Small and medium fabrication shops weld bar frames, brackets and box sections in short runs. Welders are scarce, and a frame that has been clamped in its jig then waits for one. These shops need a six-axis arc welding robot arm for a fenced cell. It stands on a pedestal between two tables and welds on one while the other is loaded.

The torch has to enter frames between clamps, so its cable must not stand out over the arm in a loop that can catch. The air is full of spatter, grinding dust and fume, and the cell runs two shifts. When power fails the arm must hold its pose, and it must still know its position when it is switched on again. Welding current must not find its way through the arm's bearings.

The arm bolts to a pedestal with four M16 bolts on a 300 mm square. The tool flange follows ISO 9409-1-63-4-M6. The torch is a 350 A air-cooled type. Its cable is 18 mm thick, bends to a radius of 70 mm, and ends in a fitting 21 mm across and 40 mm long. The control cabinet's two cables end in size 10B rectangular plugs.

| Target or limit | Value |
|---|---|
| Volume | 400 a year |
| Reach, waist axis to wrist centre | 1,445 mm nominal |
| Payload | 6 kg, centred up to 100 mm ahead of the flange and 50 mm off its axis |
| Wire feeder, carried on the arm | 10 kg |
| Waist turn | 300° or more |
| Speed, three main axes | 150°/s or more |
| Speed, three wrist axes | 300°/s or more |
| Motor supply | 220 V, 4.25 kW in all |
| Repeatability | ±0.1 mm |
| Mass with feeder and torch | 200 kg at most |
| Build cost, without cabinet and welding source | €12,000 |

# The design

**Where the torch cable goes**

The cable decides the layout, so I start there. Led outside, an 18 mm cable that turns back on itself at its 70 mm radius makes a loop at least 140 mm across, on top of the forearm, just where the clamps are. So it goes through the arm: from a feeder behind the elbow, along the roll axis, past the open side of the forearm and through a hollow wrist. The 21 mm end fitting sets the smallest bore: 22 mm in the roll liner and 23 mm in the wrist's bush.

That rules out a motor in the wrist. The smallest servo I can use is 104 mm long behind its flange, and I want only 100 mm from the bend axis to the tool flange. Both wrist motors therefore sit at the forearm's root. Two toothed belts run down a single prong on the robot's right, which leaves the other side open for the cable. One belt drives the bend unit. The other turns a cross shaft through that unit's hollow input, and a mitre pair takes the motion round the corner to the twist unit.

**Reach and links**

The shoulder stands 155 mm out from the waist axis, the lower arm is 600 mm long, and the forearm is 660 mm long with a 200 mm offset at the elbow. At full stretch that gives 155 + 600 + √(660² + 200²) = 1,445 mm. The offset lifts the roll axis clear of the elbow's motor, so cable and feeder lie straight behind it.

The lower arm runs on the right only. A fork would need two bearings in line at each joint, while a cycloidal reducer's own main bearings can carry a one-sided arm. The elbow brings the forearm back into the middle plane.

**What each axis needs**

I estimate 64 kg beyond the shoulder, payload included, at a mean lever of 0.76 m: 64 × 9.81 × 0.76 = 477 N m. That counts the feeder as drawn, about 3 kg. A full 10 kg puts 7 more at 0.47 m and makes 477 + 32 = 509 N m. A 750 W motor through 121:1 gives 2.4 × 121 × 0.85 = 247 N m and fails. The 1.5 kW motor gives 4.77 × 121 × 0.85 = 491 N m, which is 18 short. Through 145.61:1 it gives 4.77 × 145.61 × 0.85 = 590 N m, into a reducer rated at 600. That costs speed: 155°/s instead of 187, with the motor at 155 × 145.61 / 6 = 3,762 of its 4,500 rpm. Acceleration at full stretch uses the 1,100 N m peak.

The waist lifts nothing, but it swings the same 64 kg at roughly 1 m. At 1,100 N m that takes 64 × 3.05 / 1,100 = 0.18 s to reach 175°/s, before the rotor's own inertia. I use the same 1.5 kW motor again, which keeps one type for two joints. It can't stand on the axis, because the lines come up there. It stands 97.5 mm beside it and drives a hollow cycloidal reducer through a 27:103 spur pair, 124:1 in all.

The elbow carries about 23 kg beyond the roll joint at 0.6 m, or 135 N m, and I allow 20 more for the housing and feeder in their worst attitude. A 200 W motor would give 0.64 × 121 × 0.85 = 66 N m. The 750 W motor gives more than the reducer's 167 N m, so the reducer sets the limit.

At the wrist, the payload's lever is √(200² + 50²) = 206 mm, so 60 N makes 12.4 N m. The wrist's own weight adds about 2.5, and the bend drive is rated at 18. Roll sees the same load. Even if the whole 12 kg forearm lay 100 mm off the axis, it would need about 27 of its 31 N m. Twist needs 3 of 10. These three use hollow strain wave units, because a cable or a shaft has to pass through each. Their no-load drag is an estimate, and I have taken it off the ratings.

The motors add up to 2 × 1.5 + 0.75 + 0.2 + 2 × 0.15 = 4.25 kW, all that the supply allows. Each has a brake to hold the arm when power fails; the shoulder's must bear 509 / 145.61 = 3.5 N m, which its maker has yet to confirm. Three 2.4 Ah lithium cells keep the turn counts: 7.2 Ah at 0.3 mA is about 2.7 years.

**Castings and the rest**

At 400 a year and €12,000 an arm, a die for a link 754 mm long would not pay back, and milling from solid would waste most of the block. Sand casting with cores gives closed, hollow links, and only joint faces, seats and holes are machined. The base is grey iron and the turret ductile iron, low down where mass does little harm. Lower arm, elbow, forearm and wrist are A356, because every kilogram there costs shoulder torque.

The lower arm's weak section is at a core port, where the box is 101 by 69 mm with 9 mm walls and a 36 mm slot in the rear wall. The shoulder's peak of 1,100 N m gives about 23 MPa there, before the corner radii and the slot's ends raise it. T6 metal yields at several times that, but fatigue at the slot's ends, with the waist's side load, has to be worked out before release.

Brackets, flat covers and end washers are laser-cut sheet, which needs no press tools. The spur gears are hobbed from 16MnCr5 and given a shallow case. The roll liner has two lanes and a spout, so it is sintered in PA12. Reducers, servos, mitre gears, bearings, seals and belts are bought.

The waist's end stop is a 22 mm S355 pin, 180 mm from the axis. The drive's peak puts 1,100 / 0.18 = 6.1 kN on it, 47 mm from its root: 290 N m, where it yields at about 360. A crash at speed bends the pin, and it is then replaced. Whether it still stops the arm's 64 × 3.05² / 2 = 298 J, plus the rotor's share, is yet to be calculated. Shoulder and elbow land on polyurethane buffers.

**Lines that must turn**

Five lines rise through the waist's 54 mm guide tube. A clamp on the turret grips them, so they twist only below it. One 40 mm conduit climbs the lower arm, with a free loop for the shoulder and another for the elbow. The wrist motors' leads share the roll bore with the torch cable, each in its own lane, and coil once behind it to take the roll's ±180°.

A 20 mm laminate disc insulates the torch, and a 12 mm plate the feeder. No metal screw or dowel bridges the disc.

**Assembly and service**

Wrist and forearm are built on a bench, where the belts are tightened by slotted motor plates. The turret goes onto the base with its waist unit, then come the lower arm, elbow and forearm. The leads are drawn through the empty roll tube before the liner is pushed home. The harness unplugs under a hood held by three screws. Grease nipples on shoulder and elbow lie under round covers, and the batteries are changed from outside the base. Fine dust would enter through the four 9 mm drain holes in the base's deck, so rubber plugs close them from below, pulled only for draining. Dust can still reach the elbow's plugs round the torch cable, through the cap's 30 mm grommet and the liner; both need a seal.

**Check against the brief**

The model that follows still lacks the cable guard and the shorter bend travel called for below, and the seals round the torch cable called for above; all of these hold up its release.

- Volume: 400 a year suits sand casting, laser cutting and bought drives.
- Interfaces: met, with four 18 mm holes on a 300 mm square, four M6 on 63 mm and two 10B sockets.
- Reach: met, 1,445 mm.
- Payload: met on rated torque at the waist, the three wrist axes and the shoulder, where the full feeder makes 509 of 590 N m. The 81 N m left there bear an error of 81 / (9.81 × 0.76) = 11 kg in the estimated masses. To be tested at the elbow (about 155 of 167), where an error of a few kilograms in the estimated masses would use up the margin; they must first be summed from the drawn parts.
- Feeder: the shelf carries it at rest, with about 37 of S235's 235 MPa at its upper screws from 100 N in the worst attitude; acceleration and fatigue must be added. The shoulder carries a full 10 kg there too, on 509 of its 590 N m.
- Waist turn: met, 340°.
- Main axes: met, 175, 155 and 185°/s.
- Wrist axes: met, 330, 360 and 600°/s. No motor passes 85% of its top speed.
- Supply: met on the motors' rated output, 220 V and 4.25 kW, with nothing spare; losses and short peaks come on top. The buyer must say whether the limit covers them; if so, the controller must cap the sum.
- Repeatability: to be tested. The waist's spur pair has 0.12 mm of play at the teeth, which is 0.12 / 77.25 / 32.54 × 1,445 = 0.07 mm at the wrist centre. Ground flanks would allow less. The reducers' lost motion still has to go into that sum.
- Mass: not shown. The budget is 155 kg, but the parts as drawn add up to about 176 kg, and a full feeder makes 183 of 200. That sum must be firmed up, cables and grease included; the first arm must be weighed.
- Cost: not costed; release needs a priced parts list. Two motor types used twice, sand castings and sheet without press tools serve it.

Two other weak spots are mine. The torch cable has 520 mm between liner and wrist and needs an estimated 510 at the ends of the bend's travel, so its length must be set with care, and its free bow beside the prong can still catch on a clamp, which the brief rules out. A smooth guard on the forearm must cover that bow up to the wrist, and the bend's ±130° must be cut so that the torch can't fold back into it. Guard and travel have to be worked out from the sweeps of cable and torch, and the guard may cost some room between clamps. Cable life over two shifts is still to be tested, and the reducers' life worked out from their mean loads.

design.py (build123d, millimetres) builds the pieces and their assembly, and ends with product, the parts list, where each made piece names the folder of its shop programs. Its other words: bodies: what moves as one, the first standing still; joins: how the copies of a body hold; joints: a tree, each at 0 in the pose drawn; couples: gears, screws, belts and cables; cables: drawn only; order: each copy with the way it comes from, and how far; show: about six seconds of the product at work; stands: false if it is held, hung or bolted down; mounted: what a wall, door or bench holds; yearly: how many are made in a year; spec: the ratings, loads, sizes and flows of such a product; drives: what moves each axis; tools: tool points with their payload; unit: two parts of one bought reducer or screw. Part 1 of 6:

FILE: design.py
"""Six-axis arc welding arm: 1445 mm reach, 6 kg payload, torch cable through the roll axis and a hollow wrist."""

import math
from bisect import bisect
from functools import cache
from itertools import accumulate
from typing import NamedTuple

from build123d import *


def polar(radius, angle):
    return radius * math.cos(math.radians(angle)), radius * math.sin(math.radians(angle))


def circle_of(count, pcd, first=0.0):
    return tuple(polar(pcd / 2, first + 360 * k / count) for k in range(count))


def corners(wide, high, x=0.0, y=0.0):
    return tuple((x + i * wide / 2, y + j * high / 2) for i, j in ((1, 1), (-1, 1), (-1, -1), (1, -1)))


def rectangle(wide, high, radius=0.0, x=0.0, y=0.0):
    return tuple((*corner, radius) for corner in corners(wide, high, x, y))


# ---------------------------------------------------------------- axes and pose
# Each link has x forward, y to the robot's left and z up. A joint's own frame has z along its axis.
RIGHT, FORWARD, DOWN, LEVEL = Rot(90, 0, 0), Rot(0, 90, 0), Rot(180, 0, 0), Location()
SHOULDER_OUT, SHOULDER_UP = 155, 450
ARM_LENGTH, ELBOW_OFFSET, FOREARM_LENGTH, FLANGE_OUT = 600, 200, 660, 100
ARM_LEAN, FOREARM_DIP = 11, 28  # from upright and from level
ELBOW_BEND, WRIST_BEND = FOREARM_DIP - ARM_LEAN, 90 - FOREARM_DIP
J1_TRAVEL, J2_BACK, J2_FORWARD, J3_UP, J3_DOWN, J4_TRAVEL, J5_TRAVEL, J6_TRAVEL = 170, 75, 135, 170, 83, 180, 130, 360
TURRET_UP = 297  # the turret's underside

TURRET = Pos(0, 0, TURRET_UP)
ARM = Pos(SHOULDER_OUT, 0, SHOULDER_UP) * Rot(0, ARM_LEAN, 0)
ELBOW = ARM * Pos(0, 0, ARM_LENGTH) * Rot(0, ELBOW_BEND, 0)
FOREARM = ELBOW * Pos(0, 0, ELBOW_OFFSET)
WRIST = FOREARM * Pos(FOREARM_LENGTH, 0, 0) * Rot(0, WRIST_BEND, 0)

# ---------------------------------------------------------------- shop standards
STOCK, DRAFT, BLEND, LEAD = 2.5, 2, 3, 0.5  # machining stock, draft and inside radius of castings; lead-in chamfer of seats
SLIP, PRESS, END_PLAY = 0.04, 0.012, 0.1  # play of a pilot, taken off the spigot; interference of a bearing's seat; play of a face that must not bear
PITCH = {3: 0.5, 4: 0.7, 5: 0.8, 6: 1, 8: 1.25, 10: 1.5, 12: 1.75, 16: 2, 24: 1.5, 32: 1.5}
CLEARANCE = {3: 3.4, 4: 4.5, 5: 5.5, 6: 6.6, 8: 9, 10: 11, 12: 13.5}
HEAD = {3: 5.5, 4: 7, 5: 8.5, 6: 10, 8: 13, 10: 16, 12: 18}  # ISO 4762
COUNTERBORE = {3: 6, 4: 8, 5: 10, 6: 11, 8: 15, 10: 18, 12: 20}
HEX_KEY = {3: 2.5, 4: 3, 5: 4, 6: 5, 8: 6, 10: 8, 12: 10}
BUTTON = {4: (7.6, 2.2), 5: (9.5, 2.75)}  # ISO 7380: head across and high
DRILL_POINT, JIG_POINT = 140, 118
CORD, GROOVE_DEEP, GROOVE_WIDE = 2, 1.5, 2.8  # O-rings, squeezed by a quarter
LIP = 0.3  # a shaft seal's lip lies this far inside its shaft
GASKET, GASKET_SET = 1, 0.8  # flat gaskets, as cut and as squeezed


class Screws(NamedTuple):
    """A pattern of screws. grip: from the joint face to the underside of the heads. Those in the reducers are class 12.9, the other steel ones 8.8. washer: the grip includes one."""
    m: int
    length: float
    grip: float
    at: tuple = ((0, 0),)
    standard: str = "ISO4762"
    washer: bool = False


class Pin(NamedTuple):
    """A dowel, half in each piece."""
    d: float
    length: float
    at: tuple


class Key(NamedTuple):
    """DIN 6885 A: square, sunk so far into its shaft, starting so far along it."""
    wide: float
    length: float
    sunk: float
    start: float


class Ring(NamedTuple):
    """A bearing, seal or washer."""
    bore: float
    d: float
    wide: float


# ISO 7089, hardened to 300 HV: they keep the pressure of a class 12.9 head on A356-T6 under 200 MPa
WASHER = {4: Ring(4.3, 9, 0.8), 6: Ring(6.4, 12, 1.6), 10: Ring(10.5, 20, 2), 12: Ring(13, 24, 2.5)}
ZERO_NOTCH, ZERO_NOTCH_DEEP = (16, 6, 3), 3  # one in each link at every joint: at the axis's zero a gauge blade enters both


def clamped(screws):
    """The thickness that the screws clamp, without their washers."""
    return screws.grip - (WASHER[screws.m].wide if screws.washer else 0)


# ---------------------------------------------------------------- bought drives
class Servo(NamedTuple):
    """Flange face at z = 0, shaft along +z; body, brake and encoder are the lengths behind it. plugs: for power and for the encoder."""
    name: str
    torque: float
    grams: float
    frame: float
    pilot: float
    pilot_high: float
    screws: Screws
    shaft: float
    shaft_out: float
    shoulder: float
    key: Key
    end_thread: int
    bearing: Ring
    body: float
    brake: float
    encoder: float
    plug: float
    plugs: tuple


SERVO_130 = Servo("AC servo motor 130 mm, 220 V 1.5 kW 4.77 N m at 3000 rpm, 4500 rpm at most, with 24 V brake and 17-bit multi-turn encoder", 4.77, 7400, 130, 110, 5, Screws(8, 20, 12, circle_of(4, 145, 45)),
                  19, 35, 10, Key(6, 20, 3.5, 13), 6, Ring(25, 52, 15), 98, 38, 30, 26, ((65, 0, -72), (65, 0, -117)))
SERVO_80 = Servo("AC servo motor 80 mm, 220 V 750 W 2.4 N m at 3000 rpm, 4500 rpm at most, with 24 V brake and 17-bit multi-turn encoder", 2.4, 3100, 80, 70, 3, Screws(5, 16, 8, circle_of(4, 90, 45)),
                 19, 35, 10, Key(6, 20, 3.5, 13), 6, Ring(25, 42, 9), 88, 38, 28, 14, ((40, 0, -112), (40, 0, -140)))
SERVO_60 = Servo("AC servo motor 60 mm, 220 V 200 W 0.64 N m at 3000 rpm, 6000 rpm at most, with 24 V brake and 17-bit multi-turn encoder", 0.64, 1300, 60, 50, 3, Screws(4, 12, 6, circle_of(4, 70, 45)),
                 11, 30, 13, Key(4, 12, 2.5, 16), 4, Ring(15, 28, 7), 58, 30, 20, 12, ((0, -12, -108), (12, 0, -108)))
SERVO_40 = Servo("AC servo motor 40 mm, 220 V 150 W 0.477 N m at 3000 rpm, 6000 rpm at most, with 24 V brake and 17-bit multi-turn encoder", 0.477, 650, 40, 30, 3, Screws(4, 10, 6, circle_of(2, 46, 45)),
                 8, 25, 4, Key(3, 12, 1.8, 11), 3, Ring(10, 19, 5), 60, 26, 18, 10, ((-6, 7, -104), (6, 7, -104)))
AIR_GAP, END_SHIELD, KEY_HEADROOM, MOTOR_RING = 0.5, 2, 0.3, 5


class Reducer(NamedTuple):
    """The flange's seat is z = 0, with the spigot behind it and the output face at z = out. race: its main bearing; ring: the O-ring in its output face, or in the rear face of the bend unit."""
    name: str
    grams: float
    flange: float
    flange_high: float
    spigot: float
    spigot_high: float
    output: float
    out: float
    bore: float
    race: Ring
    ring: float
    flange_screws: Screws
    output_screws: Screws
    dowel: Pin


RV_50C = Reducer("hollow cycloidal reducer, size 50C, 32.54:1, 490 N m, with a grease way in its carrier", 14600, 222, 25, 182, 15, 150, 53, 65, Ring(140, 168, 12), 72,
                 Screws(10, 40, 25, circle_of(8, 204, 22.5)), Screws(10, 30, 16, circle_of(9, 118)), Pin(8, 20, (polar(59, 20),)))
RV_60N = Reducer("cycloidal reducer, size 60N, 145.61:1, 600 N m", 8900, 183, 24, 160, 18, 128, 51.5, 34, Ring(120, 146, 12), 62,
                 Screws(6, 35, 24, circle_of(20, 171, 9)), Screws(12, 45, 30, circle_of(8, 94, 22.5), washer=True), Pin(8, 20, (polar(47, 90),)))
RV_20E = Reducer("cycloidal reducer, size 20E, 121:1, 167 N m", 4700, 146, 20, 124, 15, 100, 42, 34, Ring(92, 110, 10), 47,
                 Screws(6, 30, 20, circle_of(12, 136, 15)), Screws(10, 40, 28, circle_of(6, 70), washer=True), Pin(6, 16, (polar(35, 90),)))
# The strain wave units are greased, with a seal on the output and two ball bearings on the hollow input. Only the bend unit has input seals:
# the other two share the grease of their gears' room, which their guide tubes seal, and so turn with less drag
WAVE_32 = Reducer("hollow strain wave reducer without input seals, size 32, 30:1, 54 N m", 4500, 142, 28, 122, 15, 110, 56, 36, Ring(98, 120, 18), 56,
                  Screws(5, 40, 28, circle_of(12, 132, 15)), Screws(6, 25, 15.6, circle_of(6, 70, 30), washer=True), Pin(6, 16, (polar(46, 0),)))
WAVE_25 = Reducer("hollow strain wave reducer without input seals, size 25, 30:1, 27 N m", 2100, 110, 20, 85, 12, 80, 32, 29, Ring(74, 92, 12), 48,
                  Screws(4, 30, 20, circle_of(8, 102, 22.5)), Screws(4, 12, 5, circle_of(8, 68)), Pin(4, 10, (polar(34, 157.5),)))
WAVE_20 = Reducer("sealed hollow strain wave reducer, size 20, 50:1, 25 N m", 1380, 90, 16, 70, 6, 64, 28, 21, Ring(60, 72, 10), 44,
                  Screws(4, 25, 16, circle_of(8, 81, 22.5)), Screws(4, 12, 6.8, circle_of(8, 54), washer=True), Pin(4, 10, (polar(27, 157.5),)))
J1_REDUCTION, J2_REDUCTION, J3_REDUCTION, J4_REDUCTION, J5_REDUCTION, J6_REDUCTION = 32.54, 145.61, 121, 31, 50, 31  # a strain wave unit gives one more when its flexspline stands still
J4_DRAG, J5_DRAG, J6_DRAG = 0.55, 0.35, 0.35  # N m that turn a strain wave unit's input at full speed with no load, estimated
CARRIER_PROUD, PILOT_DEEP, J2_GREASE_ROOM, J3_GREASE_ROOM = 6, 4, 2, 4  # carrier beyond its case; its pilot in the link; room behind the spigots
CENTRE_BEARINGS_AT, CENTRE_SHOULDER = (-27.5, -62), 74  # the waist's centre gear runs in one bearing in the reducer and one in the turret
WAVE_SEAL_WIDE, REAR_SEAL_SUNK = 4, 2
RING_PINS, RING_PIN_D, CRANKS, THROW, MAIN_SEAL_WIDE, SPLINE_WALL, CUP_WALL = 40, 4, 3, 1.2, 7, 5, 0.6
MOTOR_BACK = 36  # from a shoulder or elbow reducer's seat to its motor's
INPUT_HUB, INPUT_STEM, INPUT_LENGTH = 32, 20, 66
INPUT_SCREW = Screws(6, 45, 33)


class Input(NamedTuple):
    """A reducer's hollow input: tube, and the flange that takes a gear or pulley, whose face is at z = face; its two bearings and the seats for its seals. The flange is drawn in one with the tube."""
    bore: float
    d: float
    flange: float
    flange_high: float
    face: float
    screws: Screws
    bearing: Ring
    seal: Ring | None = None


J1_INPUT = Input(60, 70, 100, 10, -38, Screws(5, 16, 8, circle_of(6, 88)), Ring(70, 90, 10))
J4_INPUT = Input(WAVE_32.bore, 45, 60, 9, -47, Screws(4, 12, 5, circle_of(6, 50)), Ring(45, 58, 7), Ring(45, 52, 4))
J5_INPUT = Input(WAVE_20.bore, 30, 42, 8, 41, Screws(3, 12, 6.5, circle_of(4, 34, 45)), Ring(30, 42, 7), Ring(30, 37, 4))
J6_INPUT = Input(WAVE_25.bore, 35, 44, 8, -22, Screws(3, 16, 10, circle_of(4, 36, 45)), Ring(35, 47, 7), Ring(35, 42, 4))

# Seats of the reducers, each in the link that carries its flange
J1_SEAT = DOWN
J2_SIDE, J3_SIDE, J4_AHEAD, J5_SIDE, J6_AHEAD = 53.5, 63, 205, 48, 58
J2_SEAT = Pos(SHOULDER_OUT, -J2_SIDE, SHOULDER_UP - TURRET_UP) * RIGHT
J3_SEAT = Pos(0, -J3_SIDE, 0) * RIGHT
J4_SEAT = Pos(J4_AHEAD, 0, ELBOW_OFFSET) * FORWARD
J5_SEAT = Pos(0, -J5_SIDE, 0) * RIGHT
J6_SEAT = Pos(J6_AHEAD, 0, 0) * FORWARD
# The same seats, in the link that carries the output
J1_OUTPUT = TURRET * J1_SEAT
J2_OUTPUT = Pos(0, -J2_SIDE, 0) * RIGHT
J3_OUTPUT = Pos(0, 0, ARM_LENGTH) * J3_SEAT
J4_OUTPUT = Pos(J4_AHEAD, 0, 0) * FORWARD


# ---------------------------------------------------------------- gears, belts and shafts
class Gear(NamedTuple):
    module: float
    teeth: int
    wide: float


J1_GEAR, J1_PINION, J4_GEAR, J4_PINION = Gear(1.5, 103, 16), Gear(1.5, 27, 18), Gear(1, 76, 12), Gear(1, 28, 14)
PRESSURE_ANGLE, BACKLASH, GEAR_PILOT = 20, 0.06, 2
J1_CENTRES = J1_GEAR.module * (J1_GEAR.teeth + J1_PINION.teeth) / 2
J4_CENTRES = J4_GEAR.module * (J4_GEAR.teeth + J4_PINION.teeth) / 2
J1_PINION_HUB, J4_PINION_HUB, PINION_PROUD = 32, 20, 2
J1_WASHER, SMALL_WASHER, PULLEY_WASHER = Ring(6.6, 28, 3), Ring(4.5, 15, 2), Ring(3.4, 15, 2)
J1_END_SCREW, J4_END_SCREW, SHAFT_END_SCREW = Screws(6, 16, J1_WASHER.wide), Screws(4, 12, SMALL_WASHER.wide), Screws(4, 10, SMALL_WASHER.wide)
MITRE = Gear(1.5, 36, 7)
MITRE_HUB, MITRE_BOSS = 48, 20
MITRE_FRONT, MITRE_WEB, MITRE_BACK, MITRE_RECESS, MITRE_PLAY = 23, 31, 36, 27, 0.06  # from the wrist centre; play on each flank
BELT_PITCH, BELT_WIDE, BELT_BACK, PITCH_LINE = 5, 9, 1.7, 0.57  # HTD 5M
SMALL_TEETH, LARGE_TEETH = 20, 32
TOOTH_DEEP, TOOTH_ROOT, TOOTH_FLARE, TOOTH_TIP = 2.2, 1.6, 6, 0.5  # the HTD 5M groove: its depth, its root's radius, the angle of its flanks and the radius of its tips
# Each pulley on a shaft is keyed, and an end screw clamps it against a shoulder
PULLEY_WIDE, PULLEY_RIM, PULLEY_RIM_OVER, PULLEY_HUB = 10, 1.5, 2.5, 18
BELT_FLANGE_THICK, BELT_FLANGE_PLAY = 2, 0.1  # a disc under the twist pulley's end washer guides its belt's outer edge
PULLEY_SCREW = Screws(3, 16, PULLEY_WASHER.wide)
J5_BELT, J6_BELT = 665, 770
J5_CENTRES, J6_CENTRES = 267.3, 319.9  # with these belts on 20 and 32 teeth
J5_BELT_AT, J6_BELT_AT = J5_SIDE + J5_INPUT.face, 102  # inner ends of the pulleys' teeth, from the middle plane
# The cross shaft runs in the quill, which is screwed to the bend unit and seals the mitre gears' room, and in the large pulley
SHAFT_BEARING, SHAFT_SEAL = Ring(10, 19, 5), Ring(12, 16, 3)  # 6800-2RS
QUILL_D, QUILL_FLANGE, QUILL_HUB, QUILL_NOSE, QUILL_NOSE_LONG = 62, 4, 26, 20, 5
QUILL_AT, QUILL_SCREWS = J5_SIDE - WAVE_20.spigot_high, Screws(3, 8, QUILL_FLANGE, circle_of(4, 54, 45))
SHAFT_AT, SHAFT_END, SHAFT_COLLAR, OUTER_SHOULDER = MITRE_RECESS + 1, J6_BELT_AT + PULLEY_WIDE + BELT_FLANGE_THICK - LEAD, 12.5, 17
SHAFT_KEY, PULLEY_KEY = Key(3, 6, 1.8, 1), SERVO_40.key._replace(start=J6_BELT_AT + PULLEY_WIDE - SHAFT_AT - SERVO_40.key.length - 2)
SHAFT_BEARINGS_AT = (MITRE_BACK, J5_BELT_AT + J5_INPUT.screws.grip - SHAFT_BEARING.wide)
BEARING_SPLIT, BEARING_GAP = 12.9, 0.4  # over the inner ring, and from there to the outer


class Tube(NamedTuple):
    """A cable guide: the O-ring in a reducer's output face presses its flange into a recess, and its far end turns in a seal."""
    bore: float
    d: float
    flange: float
    flange_high: float
    length: float
    seal: Ring


J1_TUBE = Tube(54, 58, 80, 4, 127, Ring(58, 72, 8))
J4_TUBE = Tube(32, 35, 60, 3, 130, Ring(35, 45, 7))
J6_TUBE = Tube(25, 28, 52, 2, 78, Ring(28, 35, 4))
CABLE_BUSH, CABLE_BUSH_LIP = Ring(23, J6_TUBE.bore, 14), 4  # keeps the torch cable off the twist tube's mouth
WAIST_BUSH = Ring(49, J1_TUBE.bore, 14)  # one in the waist tube's mouth and one in the base's deck keep the lines off their rims
# The roll tube's liner has a lane for the torch cable, and a spout that keeps the wrist's leads off that cable. Their lane is open to the tube's wall:
# they are drawn through the empty tube with their plugs on and laid into it, and the liner is then pushed home and screwed to the forearm
TORCH_LANE, LANE_WALL, LANE_FLOOR, SPOUT_LONG, LINER_COLLAR, LINER_PROUD, LINER_PLAY = 22, 1, 5, 70, 48, 3, 0.1
LANE_OFFSET = (J4_TUBE.bore - TORCH_LANE) / 2 - LINER_PLAY - LANE_WALL
LINER_EAR, LINER_POST, LINER_SCREWS = 10, 4, Screws(4, 10, 3, circle_of(2, 68, 60))

# ---------------------------------------------------------------- base
FOOT_SQUARE, FOOT_HIGH, FOOT_WIDE, FOOT_CORNER, FOOT_WAIST = 340, 20, 62, 20, 148
ANCHOR_SQUARE, ANCHOR_D, ANCHOR_SPOT = 300, 18, 32  # for four M16 bolts
ANCHORS = corners(ANCHOR_SQUARE, ANCHOR_SQUARE)
JACKS = Screws(10, 20, 0, corners(250, ANCHOR_SQUARE))
FOOT_PINS = Pin(12, 40, ((ANCHOR_SQUARE / 2, 124), (ANCHOR_SQUARE / 2, -124)))  # for the dowels of the floor plate
BASE_TOP, BASE_WALL, BASE_DECK = TURRET_UP - 3, 9, 226
BASE_FLOOR = TURRET_UP - RV_50C.out + PILOT_DEEP
BASE_DRUM = ((0, -STOCK), (160, -STOCK), (152, 180, 60), (134, 236, 60), (131, BASE_TOP + STOCK), (117, BASE_TOP + STOCK), (115, BASE_FLOOR, 6), (0, BASE_FLOOR))
BASE_MOUTH = 138
BASE_ROOM = ((0, -STOCK), (BASE_MOUTH, -STOCK), (BASE_MOUTH, FOOT_HIGH, 4), (150, FOOT_HIGH + 12, 8), (143, 178, 50), (127, BASE_DECK, 10), (0, BASE_DECK))
BASE_DRAINS, FIXTURE_HOLE = circle_of(4, 186, 45), 9  # they also hold the casting on the mill
DRAIN_PLUG = (14, 3, 14)  # its head across and high, and its length in the hole
BOX_BACK, BOX_WIDE, BOX_HIGH, BOX_EDGE, BOX_RIM = 240, 256, 156, 12, 18
BOX_WINDOW, BOX_ROOM = (204, 102, 12), (226, 132, 12, 0, 3)
PANEL = Pos(-BOX_BACK, 0, 74) * Rot(90, -90, 0)  # x to the robot's right, y up, z to the rear
STOP_LUG, STOP_LUG_TOP, J1_STOP = rectangle(74, 31, 9, -161), TURRET_UP - 35, (180, 0)
STOP_PIN_D, STOP_PIN_SUNK, STOP_PIN_OUT = 22, 28, 60
STOP_SLEEVE, STOP_SCREW = Ring(STOP_PIN_D, 27, 28), Screws(8, 20, 6)
BUFFER_HIGH, BUFFER_STUD = 30, Screws(8, 8, 0)  # polyurethane buffers of shoulder and elbow
GREASE_THREAD, GREASE_SPOT, PLUG_HEAD, NIPPLE_HIGH = Screws(8, 8, 0), 15, (14, 3), 11
# The waist is greased from below: a nipple on the drum, a way through deck and carrier, then up through the discs and main bearings and out at the turret's plug
J1_GREASE_ANGLE, J1_GREASE_R, J1_GREASE_WAY, J1_GREASE_RING, J1_GREASE_UP = 100, 66, 5, 7, 235
J1_GREASE_PAD, J1_GREASE_PAD_Z = rectangle(24, 28, 6, 133), (170, J1_GREASE_UP + 14)
J1_INLET_SIDE, J1_INLET_AT = Rot(0, 0, -J1_GREASE_ANGLE), (polar(J1_GREASE_R, J1_GREASE_ANGLE),)
J1_INLET = J1_INLET_SIDE * Pos(144, 0, J1_GREASE_UP) * FORWARD

# Connector panel
PANEL_SIZE, PANEL_THICK = (232, 130, 8), 4
PANEL_SCREWS = Screws(5, 12, PANEL_THICK, (*corners(218, 116), (0, 58), (0, -58)))
SOCKET_AT, SOCKET_SIZE, SOCKET_CUTOUT, SOCKET_BEHIND = ((76, 0), (-76, 0)), (43, 93, 28), (35, 65, 3), 16  # Han 10B bulkhead housings
LEVER_REACH, LEVER_BAR = 40, 10  # each has its locking lever on the side away from the other, where nothing stands
SOCKET_SCREWS, POWER_PINS, SIGNAL_PINS = Screws(4, 8, 4, corners(32, 83)), (4, 8), (6, 7)
WELD_SOCKET_AT, GAS_INLET_AT, WELD_SOCKET_D, GAS_INLET_D, GAS_INLET_PITCH = (27, 24), (27, -14), 24, 12, 1
EARTH_WASHER = Ring(5.3, 10, 1)  # DIN 6798 A; its teeth are left out
EARTH_SCREW, EARTH_NUT = Screws(5, 16, EARTH_WASHER.wide, ((27, -38),)), (8, 4.7)
BOND_SCREW, BOND_SPOT, BOND_SEAT = Screws(5, 12, EARTH_WASHER.wide, ((-85, -30),)), 18, BASE_DECK + 2  # earths the base, on a bare spot face under its deck
BATTERY_AT, BATTERY_BOX, BATTERY_POCKET, BATTERY_LID, BATTERY_LEAD = (-22, 0), (54, 80, 20), (47, 53, 14.7), 2, (6, 0, -31)
CELL_D, CELL_LENGTH, CELL_PITCH, CONTACT_D = 14.5, 50.5, 15.6, 6  # largest IEC R6 size, 3.6 V lithium
BATTERY_SCREWS, BATTERY_LID_SCREWS = Screws(4, 10, 6, ((16, 33), (-16, -33))), Screws(4, 10, BATTERY_LID, ((-16, 33), (16, -33)))
BOARD_SIZE, BOARD_THICK, STANDOFF_D, STANDOFF_LENGTH = (52, 88, 2), 1.6, 4.2, 14
CELL_PLUG, ENCODER_PLUG, PLUG_HIGH = 7, -28, 9  # places of the board's two sockets, and their height
BOARD_SCREWS = Screws(3, 6, BOARD_THICK, corners(42, 78))

# ---------------------------------------------------------------- turret
J1_MOTOR_ANGLE, TURRET_PLATE, TURRET_DECK, TURRET_EDGE = 90, 34, 72, 6
J1_MOTOR = Rot(0, 0, J1_MOTOR_ANGLE) * Pos(J1_CENTRES, 0, TURRET_DECK) * DOWN
TURRET_R, DECK_R, DECK_FRONT, MOTOR_PAD, MOTOR_PAD_CORNER = 128, 106, 39, 140, 24
# A lug on the lower arm lands on a buffer two degrees past each end of the shoulder's travel, 146 and 157 from the axis:
# 7.5 kN at the drive's peak, and 39 kN over 15 mm in a crash of 260 J
J2_BUFFERS, J2_BUFFER_D = (Pos(-2, -76, TURRET_DECK), Pos(297, -76, TURRET_PLATE + 1)), 50
TURRET_NOSE = ((262, -90, 20), (297, -76, 26), (250, -24, 32))
NOSE_RELIEF, NOSE_RELIEF_AT, NOSE_RELIEF_SIDE = (130, 66, 11), (125, -135), 102  # where the lower arm passes the nose
TOWER_UP, TOWER_LEFT = SHOULDER_UP - TURRET_UP, MOTOR_BACK - J2_SIDE
TOWER_R, TOWER_FACE, TOWER_EDGE = 110, 98, 12
GEAR_CEILING, PINION_ROOM, PINION_FLOOR = 55, 92, 28
PINION_WELL, PINION_WELL_FLOOR = 36, 22  # bored in one set-up with the motor's seat: the head of the pinion's screw runs 4 over its floor
GEAR_ROOM = ((0, -STOCK), (88, -STOCK), (88, 17, 1), (84, 22, 3), (83, GEAR_CEILING, 4), (0, GEAR_CEILING))
NOSE_POCKET, NOSE_POCKET_DEEP, TOWER_WALL = ((128, -50, 22), (230, -50, 22)), 76, 12
TURRET_HOLES = ((-112, -30), (140, 40))  # they hold the casting on the mill
VENT, VENT_BOSS = Pos(SHOULDER_OUT, RV_60N.spigot_high + 1 - J2_SIDE, TOWER_UP + TOWER_R + 12), 24
EYE, EYE_BOSS, EYE_THREAD = VENT * Pos(0, -33), 30, Screws(12, 18, 0)  # for the DIN 580 eyebolt by which the folded robot is lifted
J1_VENT = polar(56, 296)
# A split clamp closes the waist tube's mouth and grips the five lines, so that they turn with the turret and twist only below it
CLAMP_D, CLAMP_EAR, CLAMP_BOSS, CLAMP_HIGH, CLAMP_RECESS = 63, 16, 51, 20, (59, 4)
CLAMP_SCREWS = Screws(5, 16, 8, circle_of(2, 104, 25))
POWER_TRUNK_D, SIGNAL_TRUNK_D, WELD_CABLE_D, GAS_HOSE_D, CONTROL_D = 19, 13, 16, 8, 6  # they fill 30% of the waist tube
WAIST_LANES = {POWER_TRUNK_D: (-6, 11), SIGNAL_TRUNK_D: (-9, -12), WELD_CABLE_D: (12, -6), GAS_HOSE_D: (13, 11), CONTROL_D: (3, -19)}
# The bracket is a tray on the deck. Its left and front walls take the motors' leads. Its right wall leans out, and aims the conduit down: the lower arm passes over it even in a crash
BRACKET_THICK, BRACKET_FRONT, BRACKET_REAR, BRACKET_LEFT, BRACKET_RIGHT, BRACKET_HIGH = 4, 38, -256, 30, -94, 110
BRACKET_FLOOR, BRACKET_NOSE = -62, ((-62, -30, 6), (-30, -35, 6), (-30, -56, 6), (-64, -100, 8), (-96, -116, 8), (-144, -92, 8), (-164, -92, 4))
BRACKET_RETURN, BRACKET_UPSTAND, BRACKET_LEAN, BRACKET_LIP = 34, (84, 66), 30, 22  # width of the front wall; the right wall's size, its lean, and its upright lip for the hood's screws
BRACKET_SCREWS = Screws(6, 12, BRACKET_THICK, ((-74, 10), (-84, -35), (-41, -43)))
MOTOR_LEAD_D, LEAD_NOTCH, LEAD_NOTCH_AT, LEAD_NOTCH_LIP, LEAD_NOTCH_LANES = (11, 6), (16, 32), (-168, 4), 2.5, (24, 9)  # a grommet drops into a notch in each wall, at this x and this y; its leads' depths
# The hood keeps spatter off the lines and the plugs, and lifts off with three screws; its right wall slants in ahead of the knee, past the shoulder's buffer
HOOD_THICK, HOOD_KNEE, HOOD_SLANT, HOOD_PLAY, HOOD_RELIEF, HOOD_FOOT, HOOD_FOOT_AT = 2, -108, 28, 0.5, 1.5, (36, 16), 28
HOOD_SCREWS, HOOD_FOOT_SCREW = Screws(4, 8, HOOD_THICK, ((-20, 0), (20, 0)), "ISO7380"), Screws(4, 8, HOOD_THICK, ((HOOD_FOOT_AT, 12),), "ISO7380")
# Each trunk ends in a junction block, potted with the leads of waist and shoulder. The arm's harness plugs into its rear, with 16 or more for fingers on both sides and 90 behind
JUNCTION_SIZE, JUNCTION_AT, JUNCTION_FOOT = (30, 34, 100), ((-107, -7), (-107, -62)), (58, 16, 3)
JUNCTION_SCREWS = Screws(4, 8, 5, ((-22, 0), (22, 0)))
HARNESS_PLUG, HARNESS_PLUG_UP, HARNESS_PLUG_LONG, HARNESS_PLUG_IN = (64, 34, 4), 48, 30, 12
BLOCK_SIZE = (66, 22, 18)  # plug block of the harness
BLOCK_SCREWS = Screws(4, 25, BLOCK_SIZE[2], ((-28, 0), (28, 0)))
# One conduit takes the harness and the welding line up the arm
CONDUIT_D, CONDUIT_BORE, HOSE_D = 40, 33, 34
GLAND_THREAD, GLAND_THREAD_LONG, GLAND_BORE, GLAND_D, GLAND_HIGH, LOCK_NUT = 32, 12, 27, 44, 26, 5
FLANGE_GLAND, FLANGE_GLAND_D, FLANGE_GLAND_HIGH, FLANGE_GLAND_HOLE, FLANGE_GLAND_SPIGOT = (56, 56, 6), 50, 30, 37, 5
FLANGE_GLAND_SCREWS = Screws(4, 12, 5, corners(44, 44))

# ---------------------------------------------------------------- lower arm
ALONG_ARM = RIGHT * Rot(0, 0, 90)  # x up the arm, y to its rear, z to the robot's right
ARM_PARTING, ARM_WALL, SHOULDER_HUB, ELBOW_HUB = 138, 9, 84, 70
ARM_ROWS = [(x, front, rear, inner, outer, full, ARM_PARTING) for x, front, rear, inner, outer, full in (
    (-SHOULDER_HUB, -84, 84, 107, 170, 4.5), (40, -74, 83, 107, 171, 4.5), (115, -36, 81, 106, 173, 4), (195, -19, 83, 105, 174, 3.5), (300, -14, 85, 105, 174, 3.5),
    (400, -16, 83, 105, 173, 3.5), (490, -29, 78, 106, 171, 4), (565, -63, 72, 107, 168, 4.5), (ARM_LENGTH + ELBOW_HUB, -70, 70, 107, 167, 4.5))]
ARM_HOLLOW = (76, 542)
ARM_FACE = J2_SIDE + RV_60N.out - PILOT_DEEP
SHOULDER_BOSS, ELBOW_BOSS, SHOULDER_POCKET, ELBOW_POCKET, POCKET_FLOOR = 144, 118, 121, 92, 140
GREASE_WAY = (6.8, 17, 14)  # bore, and its chamber across and deep
ARM_LUG, ARM_LUG_D, ARM_LUG_END = ALONG_ARM * Pos(147, 62), 44, 62  # meets the shoulder's buffers; the arm is solid under it
ARM_PORTS, ARM_PORT = (232, 450), (84, 36)  # the core's prints leave them at the rear
PORT_RIMS, PORT_PLUG_WALL, PORT_PLUG_DEEP = ((42, -1.5), (38, 3)), 2.5, 16  # height and slope of each port's rim; their rubber plugs
CLIP_AT, CLIP_SLANT, CLIP_BOSS, CLIP_FACE, CLIP_REACH, CLIP_WIDE, CLIP_THICK = (290, 38), 20, 20, 177, 33, 20, 1.5
CLIP_SCREW = Screws(6, 12, 2 * CLIP_THICK)
ARM_BOND = BOND_SCREW._replace(at=((CLIP_AT[0] - 34, CLIP_AT[1]),))  # earths the lower arm
# A lug under the elbow has a buffer on each flank, which lands on a lug of the housing two degrees past each end of travel. A crash of 65 J, the rotor's share with it,
# crushes it by 12 mm at 12 kN: 40 MPa at the root of each lug. The arm is solid under its lug
J3_STOP_R, J3_OVERRUN, J3_BUFFER_D, J3_BUFFER_SIDE, J3_LUG, J3_LUG_END, J3_LUG_ROOT = 101, 2, 40, 80, (40, 34), 59, 102
J3_LUG_AT = ALONG_ARM * Pos(ARM_LENGTH - J3_STOP_R, 0)
J3_BUFFERS = [J3_LUG_AT * Pos(0, side * J3_LUG[1] / 2, J3_BUFFER_SIDE) * Rot(-90 * side, 0, 0) for side in (1, -1)]
HUB_COVER_D, HUB_COVER_AT, HUB_COVER_THICK = 116, 163, 2
HUB_COVER_SCREWS = Screws(4, 10, HUB_COVER_THICK, circle_of(4, 105, 45), "ISO7380")
SHOULDER_COVER_D, SHOULDER_COVER_SCREWS = 144, HUB_COVER_SCREWS._replace(at=circle_of(4, 133, 45))

# ---------------------------------------------------------------- elbow
ROLL_R, ELBOW_BACK, ELBOW_FRONT = 79, 22, 238
# x, underside, radius of the roll barrel, half width of the neck
ELBOW_ROWS = ((ELBOW_BACK - STOCK, -52, 77, 52), (50, -46, 78, 52), (80, -20, 79, 52), (108, 22, 79, 51), (136, 64, 79, 49), (165, 95, 79, 45), (195, 114, 79, 38), (220, 120, 79, 28), (ELBOW_FRONT + STOCK, 122, 78, 18))
J4_MOTOR_AT, BULKHEAD, REAR_RIM = 134, 12, 14
ELBOW_ROOM_ROWS = ((ELBOW_BACK + REAR_RIM, 74, 69, 44), (68, 54, 70, 44), (100, 46, 71, 43), (J4_MOTOR_AT - STOCK, 80, 71, 41))
J4_ROOM_ROWS = ((J4_MOTOR_AT + BULKHEAD, 88, 70, 39), (165, 107, 70, 36), (184, 118, 70, 32))
J3_BARREL_R, J3_BARREL_LEFT, J3_MOTOR_ROOM, J3_LEADS_ANGLE = 79, 58, 126, 64
J3_MOTOR = J3_SEAT * Pos(0, 0, -MOTOR_BACK) * Rot(0, 0, J3_LEADS_ANGLE)
J4_MOTOR = Pos(J4_MOTOR_AT, 0, ELBOW_OFFSET - J4_CENTRES) * FORWARD
J4_MOTOR_SEAT, J4_PINION_HOLE = (66, 66, 11), 33
ELBOW_BLOCK = Pos(J4_MOTOR_AT - STOCK, 0, ELBOW_OFFSET + 40) * FORWARD * Rot(0, 0, 90) * DOWN
REAR_FACE = Pos(ELBOW_BACK, 0, ELBOW_OFFSET) * FORWARD
REAR_OPENING = ((0, 0, 62), (72, -23, 14), (72, 23, 14))
STOP_LUG_SIZE, STOP_SIDE, STOP_LUG_BACK = (40, 30), 99, 30  # the lugs that the elbow's buffers land on; the lower one runs out beyond the parting
J3_STOPS = [RIGHT * Rot(0, 0, angle - 90) * Pos(J3_STOP_R, side * (J3_LUG[1] / 2 + BUFFER_HIGH + STOP_LUG_SIZE[1] / 2)) for angle, side in ((J3_DOWN + J3_OVERRUN, 1), (-J3_UP - J3_OVERRUN, -1))]
CONDUIT_SEAT, CONDUIT_PAD, CONDUIT_WALL = RIGHT * Pos(102, 112, 70), (58, 58, 7), 31
# On the left: the gland of the welding line's hose, and a rubber plug for the leads of the elbow's motor, whose plugs stand clear of its bore
HOSE_SEAT, HOSE_BOSS, HOSE_WALL = RIGHT * Pos(102, 100, -62) * DOWN, 48, 23
J3_LEADS_SEAT, J3_LEADS_BOSS, J3_LEADS_WALL, J3_LEADS = RIGHT * Pos(56, 100, -56) * DOWN, 32, 16, ((8.5, (0, -4)), (5, (0, 5.5)))
J4_GREASE, GREASE_BOSS, GREASE_SIDE = (166, ELBOW_OFFSET), 20, 80
J3_GREASE = Pos(-68, -45, -30) * FORWARD * DOWN
SHELF_BACK, SHELF_THICK = 80, 6
SHELF_PAD, SHELF_PAD_SIDE = rectangle(54, 60, 8, -SHELF_BACK + 23, 25), 44
SHELF_FACE = Pos(-SHELF_BACK, 0, 24) * FORWARD
SHELF_SCREWS = Screws(6, 16, SHELF_THICK, corners(28, 60))
CAP_LENGTH, CAP_WALL, CAP_HOLE, GROMMET_BORE, GROMMET_LIP, GROMMET_SLEEVE = 56, 5, 46, 30, 2.5, 44  # walls and hole
# x from the cap's face, underside and radius about the roll axis, half width below
CAP_ROWS = ((STOCK, -106, 77, 52), (-12, -105, 75.5, 51), (-26, -101, 72, 48), (-38, -93, 66, 44), (-48, -80, 57, 37), (-CAP_LENGTH, -58, 42, 26))
CAP_NOTCHES = (135, 225, 35, -35)
CAP_SCREWS, CAP_BOSS, CAP_SEAT = Screws(5, 20, 10, (*(polar(69, angle) for angle in CAP_NOTCHES[:2]), (94, 26), (94, -26))), 21, 11

# ---------------------------------------------------------------- forearm
PRONG_SLANT = 16
PRONG = Pos(FOREARM_LENGTH, 0, 0) * Rot(0, PRONG_SLANT, 0) * RIGHT  # on the bend axis: x to the tip, z to the robot's right
J5_OUTPUT = PRONG * Pos(0, 0, J5_SIDE)
PRONG_WIDEST, PRONG_JOINT, PRONG_FLOOR, PRONG_INNER, PRONG_WALL, PRONG_ROOT, PRONG_TIP = 95, 100, 82, 70, 8, 48, 52
PRONG_ROWS = [(x, low, high, inner, outer, (4, 4), PRONG_WIDEST) for x, low, high, inner, outer in (
    (-384, -50, 47, 50, 126), (-290, -54, 51, 48, 126), (-210, -56, 57, 50, 126), (-130, -56, 56, 59, 126), (-62, -54, 54, 71, 126), (PRONG_TIP, -52, 52, 71, 126))]
CHANNEL = ((0, 0, 39), (-200, 0, 42), (-336, 26, 12), (-336, -26, 12))
PRONG_HOLLOW, TIP_BOSS, TIP_HOLE, TIP_SEAT = (-232, -52), 84, 44, 72
ROOT_BACK, ROOT_FRONT, ROOT_FLOOR = ELBOW_FRONT + 3, 346, J4_AHEAD + WAVE_32.out + clamped(WAVE_32.output_screws)
ROOT_BORE, ROOT_SPOT = 50, 83
ROOT_DRAINS = ((322, 26), (322, -26))  # they also hold the casting on the mill
ROOT_SECTION = ((0, ROOT_BACK - STOCK), (ROLL_R - 1, ROOT_BACK - STOCK), (ROLL_R + 2, 296, 200), (76, ROOT_FRONT, 5), (64, ROOT_FRONT, 5), (62, ROOT_FLOOR + 2, 14), (0, ROOT_FLOOR + 2))
CHEEK, CHEEK_SIDES = ((300, 0, 42), (322, -8, 34), (452, 44, 26), (322, 70, 34)), (52, 84)  # joins the root to the prong
MOTOR_BOX_AT, MOTOR_ROOM, MOTOR_SEAT, MOTOR_BOX_LEFT, MOTOR_BOX_EDGE = -(J5_CENTRES + J6_CENTRES) / 2, (102, 45, 6), (104, 72, 10), 58, 6
MOTOR_BOX = (134, 72, 22)
FAIRING, FAIRING_LEFT = ((-342, 10, 22), (-366, -40, 22), (-318, -14, 20)), 34  # runs the box into the root
MOTOR_LID, MOTOR_LID_THICK, LEAD_HOLE, LEAD_HOLE_SIDE = (116, 64, 18), 2, 22, -42
LEAD_D, LEAD_PITCH, LEAD_PLUG_LONG, LEAD_PLUG_TIGHT = (6, 5), 8, 13, 1.4  # the rubber plug that seals and grips the wrist motors' power and encoder leads
WRIST_LEADS = [(d, (side * LEAD_PITCH / 2, (k - 0.5) * LEAD_PITCH)) for k, d in enumerate(LEAD_D) for side in (1, -1)]
MOTOR_LID_SCREWS = Screws(4, 10, MOTOR_LID_THICK, corners(64, 55, MOTOR_BOX_AT), "ISO7380")
MOTOR_PLATE, MOTOR_PLATE_THICK, BELT_ADJUST = (44, 70, 9), 4, 4
PLATE_SCREWS = Screws(4, 12, MOTOR_PLATE_THICK, corners(18, 56))
J5_MOTOR, J6_MOTOR = (PRONG * Pos(-centres, 0, PRONG_FLOOR) for centres in (J5_CENTRES, J6_CENTRES))
COVER_ROOM, COVER_CEILING = ((0, 0, 36), (-200, 0, 39), (-323, 0, 34)), 121
COVER_FIELD, COVER_FIELD_HIGH = ((-20, 0, 29), (-240, 0, 31)), 128.5
COVER_GASKET = ((0, 0, 51), (-200, 0, 55.5), (-336, -1.5, 46.5))
COVER_SCREWS = Screws(4, 16, 8, ((45, 0), (-20, 45.5), (-130, 48), (-240, 47), (-366, 0), (-240, -48), (-130, -48), (-20, -45.5)))
COVER_SEAT, COVER_NOTCHES = 9, (0, 90, 90, 90, 180, -90, -90, -90)

# ---------------------------------------------------------------- wrist and torch
WRIST_SIDE, WRIST_FRONT, NOSE_SEAL = PRONG_INNER - 2, 96, Ring(90, 115, 9)
HUB_SECTION = ((0, 12.5), (28, 13.5, 10), (50.5, 31, 20), (50.5, WRIST_SIDE + STOCK), (0, WRIST_SIDE + STOCK))
NOSE_R, WRIST_BLEND = 62, 4
NOSE_SECTION = ((0, 10), (27, 11, 10), (NOSE_R, 40, 22), (NOSE_R, WRIST_FRONT + STOCK), (0, WRIST_FRONT + STOCK))
MITRE_ROOM_R, MITRE_ROOM_FLOOR, SEAL_BOSS = 32, 18, 44  # the boss leaves a wall of 4.5 round the tube seal
WRIST_PORTS = (Pos(38, 0, 49), Pos(0, -33, 43))  # fill and vent the mitre gears' grease
FLANGE_SKIRT, FLANGE_D, REGISTER, REGISTER_DEEP = 4, 80, 40, 6  # ISO 9409-1-63-4-M6
FLANGE_HIGH = FLANGE_OUT - J6_AHEAD - WAVE_25.out
TOOL_SCREWS, TOOL_DOWEL = Screws(6, 16, 8, circle_of(4, 63, 22.5), washer=True), Pin(6, 16, (polar(31.5, 67.5),))
# Flange and sensor have their own screws and dowels in the insulating disc: none spans it, and 6 mm or more of shut-in air or 3 of laminate part them
DISC_D, DISC_THICK, DISC_BORE, DISC_INSERT = 88, 20, 34, Screws(8, 8, 0, circle_of(4, 72, 45))
SENSOR_D, SENSOR_BASE, SENSOR_BODY, SENSOR_NOSE, SENSOR_LENGTH, SENSOR_BORE, BOOT_D = 84, 16, 44, 10, 58, 28, 54
SENSOR_SCREWS, SENSOR_DOWEL = Screws(5, 16, 8, DISC_INSERT.at), Pin(4, 10, (polar(34, 260),))
# A spigot centres the torch on the sensor, a dowel clocks its bent neck, and four screws hold it
TORCH_FLANGE, TORCH_SPIGOT, TORCH_SPIGOT_LONG, HANDLE_D, HANDLE_LENGTH, LINER = 56, 32, 8, 38, 100, 5
TORCH_SCREWS, TORCH_DOWEL = Screws(4, 12, 6, circle_of(4, 48, 45)), Pin(4, 10, (polar(24, 90),))
# Only the cable's end, the neck's core, the diffuser and the tip are live; the cable's end passes every bore from the feeder on
CABLE_END_D, CABLE_END_LONG, CABLE_END_THREAD = 21, 40, Screws(12, 12, 0)
HANDLE_BORE, NECK_START, CORE_HEAD, CORE_D, NECK_BORE, INSULATOR_COLLAR = 27, 70, 64, 12, 14.5, 4
NECK_D, NECK_STRAIGHT, NECK_RADIUS, NECK_ANGLE, NECK_END = 17, 78, 80, 35, 52
NOZZLE_D, NOZZLE_LENGTH, DIFFUSER_LENGTH, TIP_D, TIP_LENGTH, WIRE_D, STICK_OUT = 24, 72, 42, 8, 28, 1.2, 14
DIFFUSER_THREAD, TIP_THREAD, GAS_HOLE = Screws(8, 10, 0), Screws(6, 8, 0), 2.5
INSULATOR_THREAD, NOZZLE_THREAD = Screws(12, 18, 0), Screws(16, 18 - INSULATOR_COLLAR, 0)
SENSOR = Pos(FLANGE_OUT + DISC_THICK, 0, 0) * FORWARD
TORCH = SENSOR * Pos(0, 0, SENSOR_LENGTH)
NECK_BEND = Pos(NECK_RADIUS, 0, HANDLE_LENGTH + NECK_STRAIGHT)  # centre of the bend, in the torch's frame
NOZZLE = NECK_BEND * Rot(0, NECK_ANGLE, 0) * Pos(-NECK_RADIUS, 0, NECK_END)

# ---------------------------------------------------------------- wire feeder
FEEDER_TILT, SHELF_UP, SHELF_LENGTH, SHELF_TAB, SHELF_RIB, SHELF_GLAND = 12, 77, 284, (88, 74), (36, 16), -252
SHELF = Pos(-SHELF_BACK - SHELF_THICK * (2 + math.sin(math.radians(FEEDER_TILT))), 0, SHELF_UP) * Rot(0, -FEEDER_TILT, 0)  # its underside, where the bend starts
FEEDER_AT = -76
FEEDER = SHELF * Pos(FEEDER_AT, 0, SHELF_THICK)
SHELL_SIZE, SHELL_DEEP, SHELL_EDGE, SHELL_DRAFT, SHELL_UP = (200, 252, 20), 56, 12, 3, 128
SHELL_WALL, SHELL_TOP, SHELL_SEAM = 2.2, 2.3, 0.4  # the sheet thins toward the rim; gap between the halves
SHELL_FIELD, SHELL_FIELD_DEEP = (132, 64, 12, 0, 72), 3
WIRE_HIGH, WIRE_NOTCH, LEADS_HIGH, LEADS_NOTCH = 110, 40, 162, 32
INSULATOR, INSULATOR_THICK = (156, 76, 6), 12
INSULATOR_SCREWS = Screws(6, 20, INSULATOR_THICK + WASHER[6].wide, corners(136, 56), washer=True)
DRIVE_SCREWS = Screws(5, 12, 4, corners(60, 28, 0, 14), "ISO7380")  # live, so their heads lie deep in the insulator
DRIVE_PLATE, DRIVE_SIDES, DRIVE_FOOT, DRIVE_FOOT_HIGH = (124, 156, 10, 0, 104), (9, 19), (80, 44, 4, 0, 14), 12
ROLL_D, ROLL_PITCH, ROLL_WIDE, ROLL_PIN, POST_D, FEED_MOTOR_D = 37, 52, 12, 10, 10, 32
FEED_MOTOR_SCREWS = Screws(5, 16, DRIVE_SIDES[1] - DRIVE_SIDES[0], ((0, 74), (0, 98)))
VALVE_D, VALVE_HIGH, VALVE_THREAD = 24, 46, Screws(10, 8, 0)
GUIDE_FROM, GUIDE_TO, GUIDE_END, GUIDE_BLOCK, OUTLET_D, INLET_D, TERMINAL = 50, 90, 114, 32, 28, 20, (24, 27, 27)
BOOT_WALL, BOOT_OVER, BOOT_PLAY = 2, 10, 0.5  # a rubber boot on outlet, inlet and terminal fills its notch in the cover, and reaches so far over the cable's jacket
HOSE_LANES = {WELD_CABLE_D: (0, -5), GAS_HOSE_D: (-4, 7), CONTROL_D: (4.5, 6.5)}
SHELL_SCREWS = Screws(4, 10, SHELL_TOP, corners(104, 104, 0, 100 - SHELL_UP), "PA6")  # plastic, since the posts are live
TORCH_CABLE_D, WIRE_CONDUIT_D = 18, 9
COUPLING_D, COUPLING_LENGTH, COUPLING_AT = 24, 60, (-640, 0)


# ================================================================ sketches and features
def contour(circles):
    """The face inside a band laid counter-clockwise round circles (x, y, r); r = 0 is a corner, r < 0 a hollow."""
    spans = []
    for (x0, y0, r0), (x1, y1, r1) in zip(circles, (*circles[1:], circles[0])):
        way = math.atan2(y1 - y0, x1 - x0) - math.acos(max(-1, min(1, (r0 - r1) / math.hypot(x1 - x0, y1 - y0))))
        out = Vector(math.cos(way), math.sin(way))
        spans.append((Vector(x0, y0) + out * r0, Vector(x1, y1) + out * r1, way))
    edges = []
    for (x, y, r), before, after in zip(circles, (spans[-1], *spans), spans):
        if (after[0] - before[1]).length > 1e-6:
            sweep = math.copysign(math.copysign(1, r) * (after[2] - before[2]) % math.tau, r)
            middle = Vector(x + r * math.cos(before[2] + sweep / 2), y + r * math.sin(before[2] + sweep / 2))
            edges.append(Edge.make_three_point_arc(before[1], middle, after[0]))
        if (after[1] - after[0]).length > 1e-6:
            edges.append(Edge.make_line(after[0], after[1]))
    return Face(Wire(edges))


def hull(circles):
    """The face inside a taut band round circles (x, y, r)."""
    outermost = [max(circles, key=lambda c: c[0] * u + c[1] * v + c[2]) for u, v in circle_of(720, 2)]
    return contour([c for c, before in zip(outermost, (outermost[-1], *outermost)) if c != before])


def outline(points):
    """The face inside a polygon of (x, y), or (x, y, r) where the corner is rounded."""
    if sum(p[0] * q[1] - p[1] * q[0] for p, q in zip(points, (*points[1:], points[0]))) < 0:
        points = points[::-1]
    circles = []
    for before, here, after in zip((points[-1], *points), points, (*points[1:], points[0])):
        corner, r = Vector(here[:2]), here[2] if len(here) > 2 else 0
        back, on = (Vector(before[:2]) - corner).normalized(), (Vector(after[:2]) - corner).normalized()
        centre = corner + (back + on) * (r / on.cross(back).length) if r else corner
        circles.append((centre.X, centre.Y, math.copysign(r, on.cross(back).Z)))
    return contour([c for c, before in zip(circles, (circles[-1], *circles)) if math.dist(c, before) > 1e-6])


def chamfered(corners):
    """A polygon in which each corner (x, y, size) is cut back by size."""
    points = []
    for before, (x, y, *size), after in zip((corners[-1], *corners), corners, (*corners[1:], corners[0])):
        here = Vector(x, y)
        points += [tuple(here + (Vector(next_one[:2]) - here).normalized() * size[0])[:2] for next_one in (before, after)] if size else [(x, y)]
    return tuple(points)


def slot(long, wide, x=0.0, y=0.0):
    return contour(((x - (long - wide) / 2, y, wide / 2), (x + (long - wide) / 2, y, wide / 2)))

def hexagon(across):
    return outline(circle_of(6, across / math.cos(math.radians(30))))


def disc(d, x=0.0, y=0.0):
    return Face(Wire.make_circle(d / 2, Plane((x, y, 0))))


def turn(section, frame=LEVEL, mode=Mode.ADD):
    """Revolves a half section of (radius, z) about the frame's z."""
    revolve(frame * RIGHT * outline(section), Axis(frame), mode=mode)


def sleeve(bore, d, start, end, frame=LEVEL, mode=Mode.ADD):
    turn(((bore / 2, start), (d / 2, start), (d / 2, end), (bore / 2, end)), frame, mode)


def pad(sketch, start, end, frame=LEVEL, taper=0.0, mode=Mode.ADD):
    """Extrudes a sketch from z = start to z = end of the frame, narrowing by taper."""
    face = frame * Pos(0, 0, start) * (sketch if end > start else -sketch)
    extrude(face, abs(end - start), taper=taper, mode=mode)


def boss(d, start, end, frame=LEVEL, edge=0.0, taper=DRAFT, mode=Mode.ADD):
    """A round cast boss or pocket, d across at its end."""
    turn(((0, start), (d / 2 + abs(end - start) * math.tan(math.radians(taper)), start), (d / 2, end, edge), (0, end)), frame, mode)


def notch(wide, at, away, start, end, frame=LEVEL):
    """A cast seat for a screw's head at z = start, open toward the angle away."""
    pad(contour(((0, 0, wide / 2), (2 * wide, 0, 0.8 * wide))), start, end, frame * Pos(*at) * Rot(0, 0, away), taper=-DRAFT, mode=Mode.SUBTRACT)


def top_edges(part, frame=LEVEL):
    """The rim of the face that lies highest along the frame's z."""
    return part.faces().filter_by(Axis(frame)).sort_by(Axis(frame))[-1].outer_wire().edges()


class Cut(NamedTuple):
    """A machined feature. Its mouth is at z in the frame, the tool comes from the side way (+1 or -1), and metal may stand over the mouth.
    kind: face (d is length and width), pocket (d is length, width and corner), seat, back (a seat cut from behind), sink, drill, ream or tap. cored: the diameter that is open already."""
    name: str
    kind: str
    frame: Location
    z: float
    way: int
    d: float
    depth: float
    at: tuple = ((0, 0),)
    over: float = 0.0
    cored: float = 0.0
    lead: float = 0.0
    blind: bool = False
    point: float = DRILL_POINT


def faced(name, frame, z, way, size, at=(0, 0), over=2 * STOCK):
    return Cut(name, "face", frame, z, way, size, 0, (at,), over)


def seat(name, frame, z, way, d, depth, cored=0.0, lead=LEAD, over=0.0, at=((0, 0),)):
    return Cut(name, "seat", frame, z, way, d, depth, at, over, cored, lead)


def pocket(name, frame, z, way, size, over, at=(0, 0)):
    return Cut(name, "pocket", frame, z, way, size, 0, (at,), over)


def sunk(name, screws, frame, z, way, over):
    return Cut(name, "sink", frame, z, way, WASHER[screws.m].d + 1 if screws.washer else COUNTERBORE[screws.m], 0, screws.at, over)


def zero_notch(joint, frame, z, way, radius, angle):
    """In the face at z, from this radius outward."""
    return pocket(f"{joint}'s zero notch", frame * Rot(0, 0, angle), z - way * ZERO_NOTCH_DEEP, way, ZERO_NOTCH, ZERO_NOTCH_DEEP + STOCK + 0.5, (radius + ZERO_NOTCH[0] / 2, 0))


def cleared(name, screws, frame, z, way, depth=None):
    return Cut(name, "drill", frame, z, way, CLEARANCE[screws.m], depth or screws.grip, screws.at)


def tapped(name, screws, frame, z, way, through=None):
    """Threads for the screws: through so much metal, or blind and two pitches deeper than they reach."""
    return Cut(name, "tap", frame, z, way, screws.m, through or screws.length - screws.grip + 2 * PITCH[screws.m], screws.at, blind=not through)


def reamed(name, pin, frame, z, way, through=None):
    return Cut(name, "ream", frame, z, way, pin.d, through or pin.length / 2 + 0.5, pin.at, blind=not through)


def grease_port(name, frame, z, wall, at=((0, 0),), over=6):
    """A spot face, a short thread and a drilled way through the wall."""
    thread = tapped(name, GREASE_THREAD._replace(at=at), frame, z, 1)
    return Cut(name, "sink", frame, z, 1, GREASE_SPOT, 0, at, over), thread, Cut(name, "drill", frame, z, 1, pilot_hole(thread)[0], wall, at, blind=True)


def pilot_hole(cut):
    """Diameter and full depth of the drilled hole, before any tapping or reaming."""
    if cut.kind == "tap":
        return round(cut.d - PITCH[cut.d] + 0.01, 1), cut.depth + 2 * PITCH[cut.d]
    return (cut.d - 0.2, cut.depth + 1) if cut.kind == "ream" else (cut.d, cut.depth)


def machine(cuts):
    """Takes the machined features out of the part that is being built."""
    tools = []
    for cut in cuts:
        if cut.kind in ("face", "pocket"):
            tool = Solid.extrude(outline(rectangle(*cut.d)), (0, 0, cut.over))
        else:
            r, top = cut.d / 2, cut.over + 0.01
            section = [(0, top), (r + cut.lead, top), *([(r + cut.lead, 0), (r, -cut.lead)] if cut.lead else []), (r, -cut.depth), (0, -cut.depth)]
            if cut.blind:
                d, depth = pilot_hole(cut)
                section[-1:] = [(d / 2, -cut.depth), (d / 2, -depth), (0, -depth - d / 2 / math.tan(math.radians(cut.point / 2)))]
            tool = Solid.revolve(RIGHT * outline(tuple(dict.fromkeys(section))), 360, Axis.Z)
        tools.append([cut.frame * Pos(x, y, cut.z) * (LEVEL if cut.way > 0 else DOWN) * tool for x, y in cut.at])
    for group in tools:
        add(group, mode=Mode.SUBTRACT)


def bought_threads(screws, z, way, frame=LEVEL, spare=2):
    """The tapped holes of a bought part, as the product lists them."""
    depth = screws.length - screws.grip + spare * PITCH[screws.m]
    return [{"male": False, "d": screws.m, "pitch": PITCH[screws.m], "from": point(frame, x, y, z), "to": point(frame, x, y, z - way * depth)} for x, y in screws.at]


def thread_holes(screws, z, way, frame=LEVEL, spare=2):
    machine([Cut("", "drill", frame, z, way, screws.m, screws.length - screws.grip + spare * PITCH[screws.m], screws.at)])


def point(frame, x=0.0, y=0.0, z=0.0):
    return [round(v, 4) for v in (frame * Pos(x, y, z)).position]


def heading(frame, x=0.0, y=0.0, z=1.0):
    return [round(v, 6) for v in ((frame * Pos(x, y, z)).position - frame.position).normalized()]


# ---------------------------------------------------------------- lofted links
def spaced(fine, count):
    """Points at even steps along a fine polyline, and the length of a step."""
    run = [0, *accumulate((b - a).length for a, b in zip(fine, fine[1:]))]
    spots = [(bisect(run, s := run[-1] * k / count) - 1, s) for k in range(1, count)]
    return [fine[0], *(fine[i] + (fine[i + 1] - fine[i]) * ((s - run[i]) / (run[i + 1] - run[i])) for i, s in spots), fine[-1]], run[-1] / count


def section(x, y0, y1, z0, z1, n, mid, slope):
    """The outline across X at x: y0 to y1 wide at height mid, z0 to z1 high, n (above, below) full. Both halves lean in from mid by slope, the draft."""
    y, half, edges = (y0 + y1) / 2, (y1 - y0) / 2, []
    for high, power in zip((z1 - mid, z0 - mid), n):
        lean = min(slope * abs(high), 0.6 * half)
        turns = [k * math.pi / 400 for k in range(401)]
        rise = [abs(math.sin(t)) ** (2 / power) if 0 < k < 400 else 0 for k, t in enumerate(turns)]
        points, step = spaced([Vector(x, y + (half - lean * r) * math.copysign(abs(math.cos(t)) ** (2 / power), math.cos(t)), mid + high * r) for t, r in zip(turns, rise)], 12)
        edges.append(Edge.make_spline(points, [Vector(0, -lean, way * high).normalized() * step for way in (1, -1)], parameters=list(range(13)), scale=False))
    return Wire(edges)


def rounded(row, depth, how):
    """Rows that close an end over depth: a "dome", or a barrel about "z"."""
    x, y0, y1, z0, z1, n, mid = row
    y, rows = (y0 + y1) / 2, []
    for f in (0.12, 0.2, 0.3, 0.4, 0.5, 0.6, 0.7, 0.8, 0.87, 0.93, 0.97, 0.99, 1):
        fz = f if how == "dome" else 1 - (1 - f) ** 4 * 1.3
        rows.append((x + depth * (1 - math.sqrt(1 - f * f)), y + (y0 - y) * f, y + (y1 - y) * f, mid + (z0 - mid) * fz, mid + (z1 - mid) * fz, n, mid))
    return rows
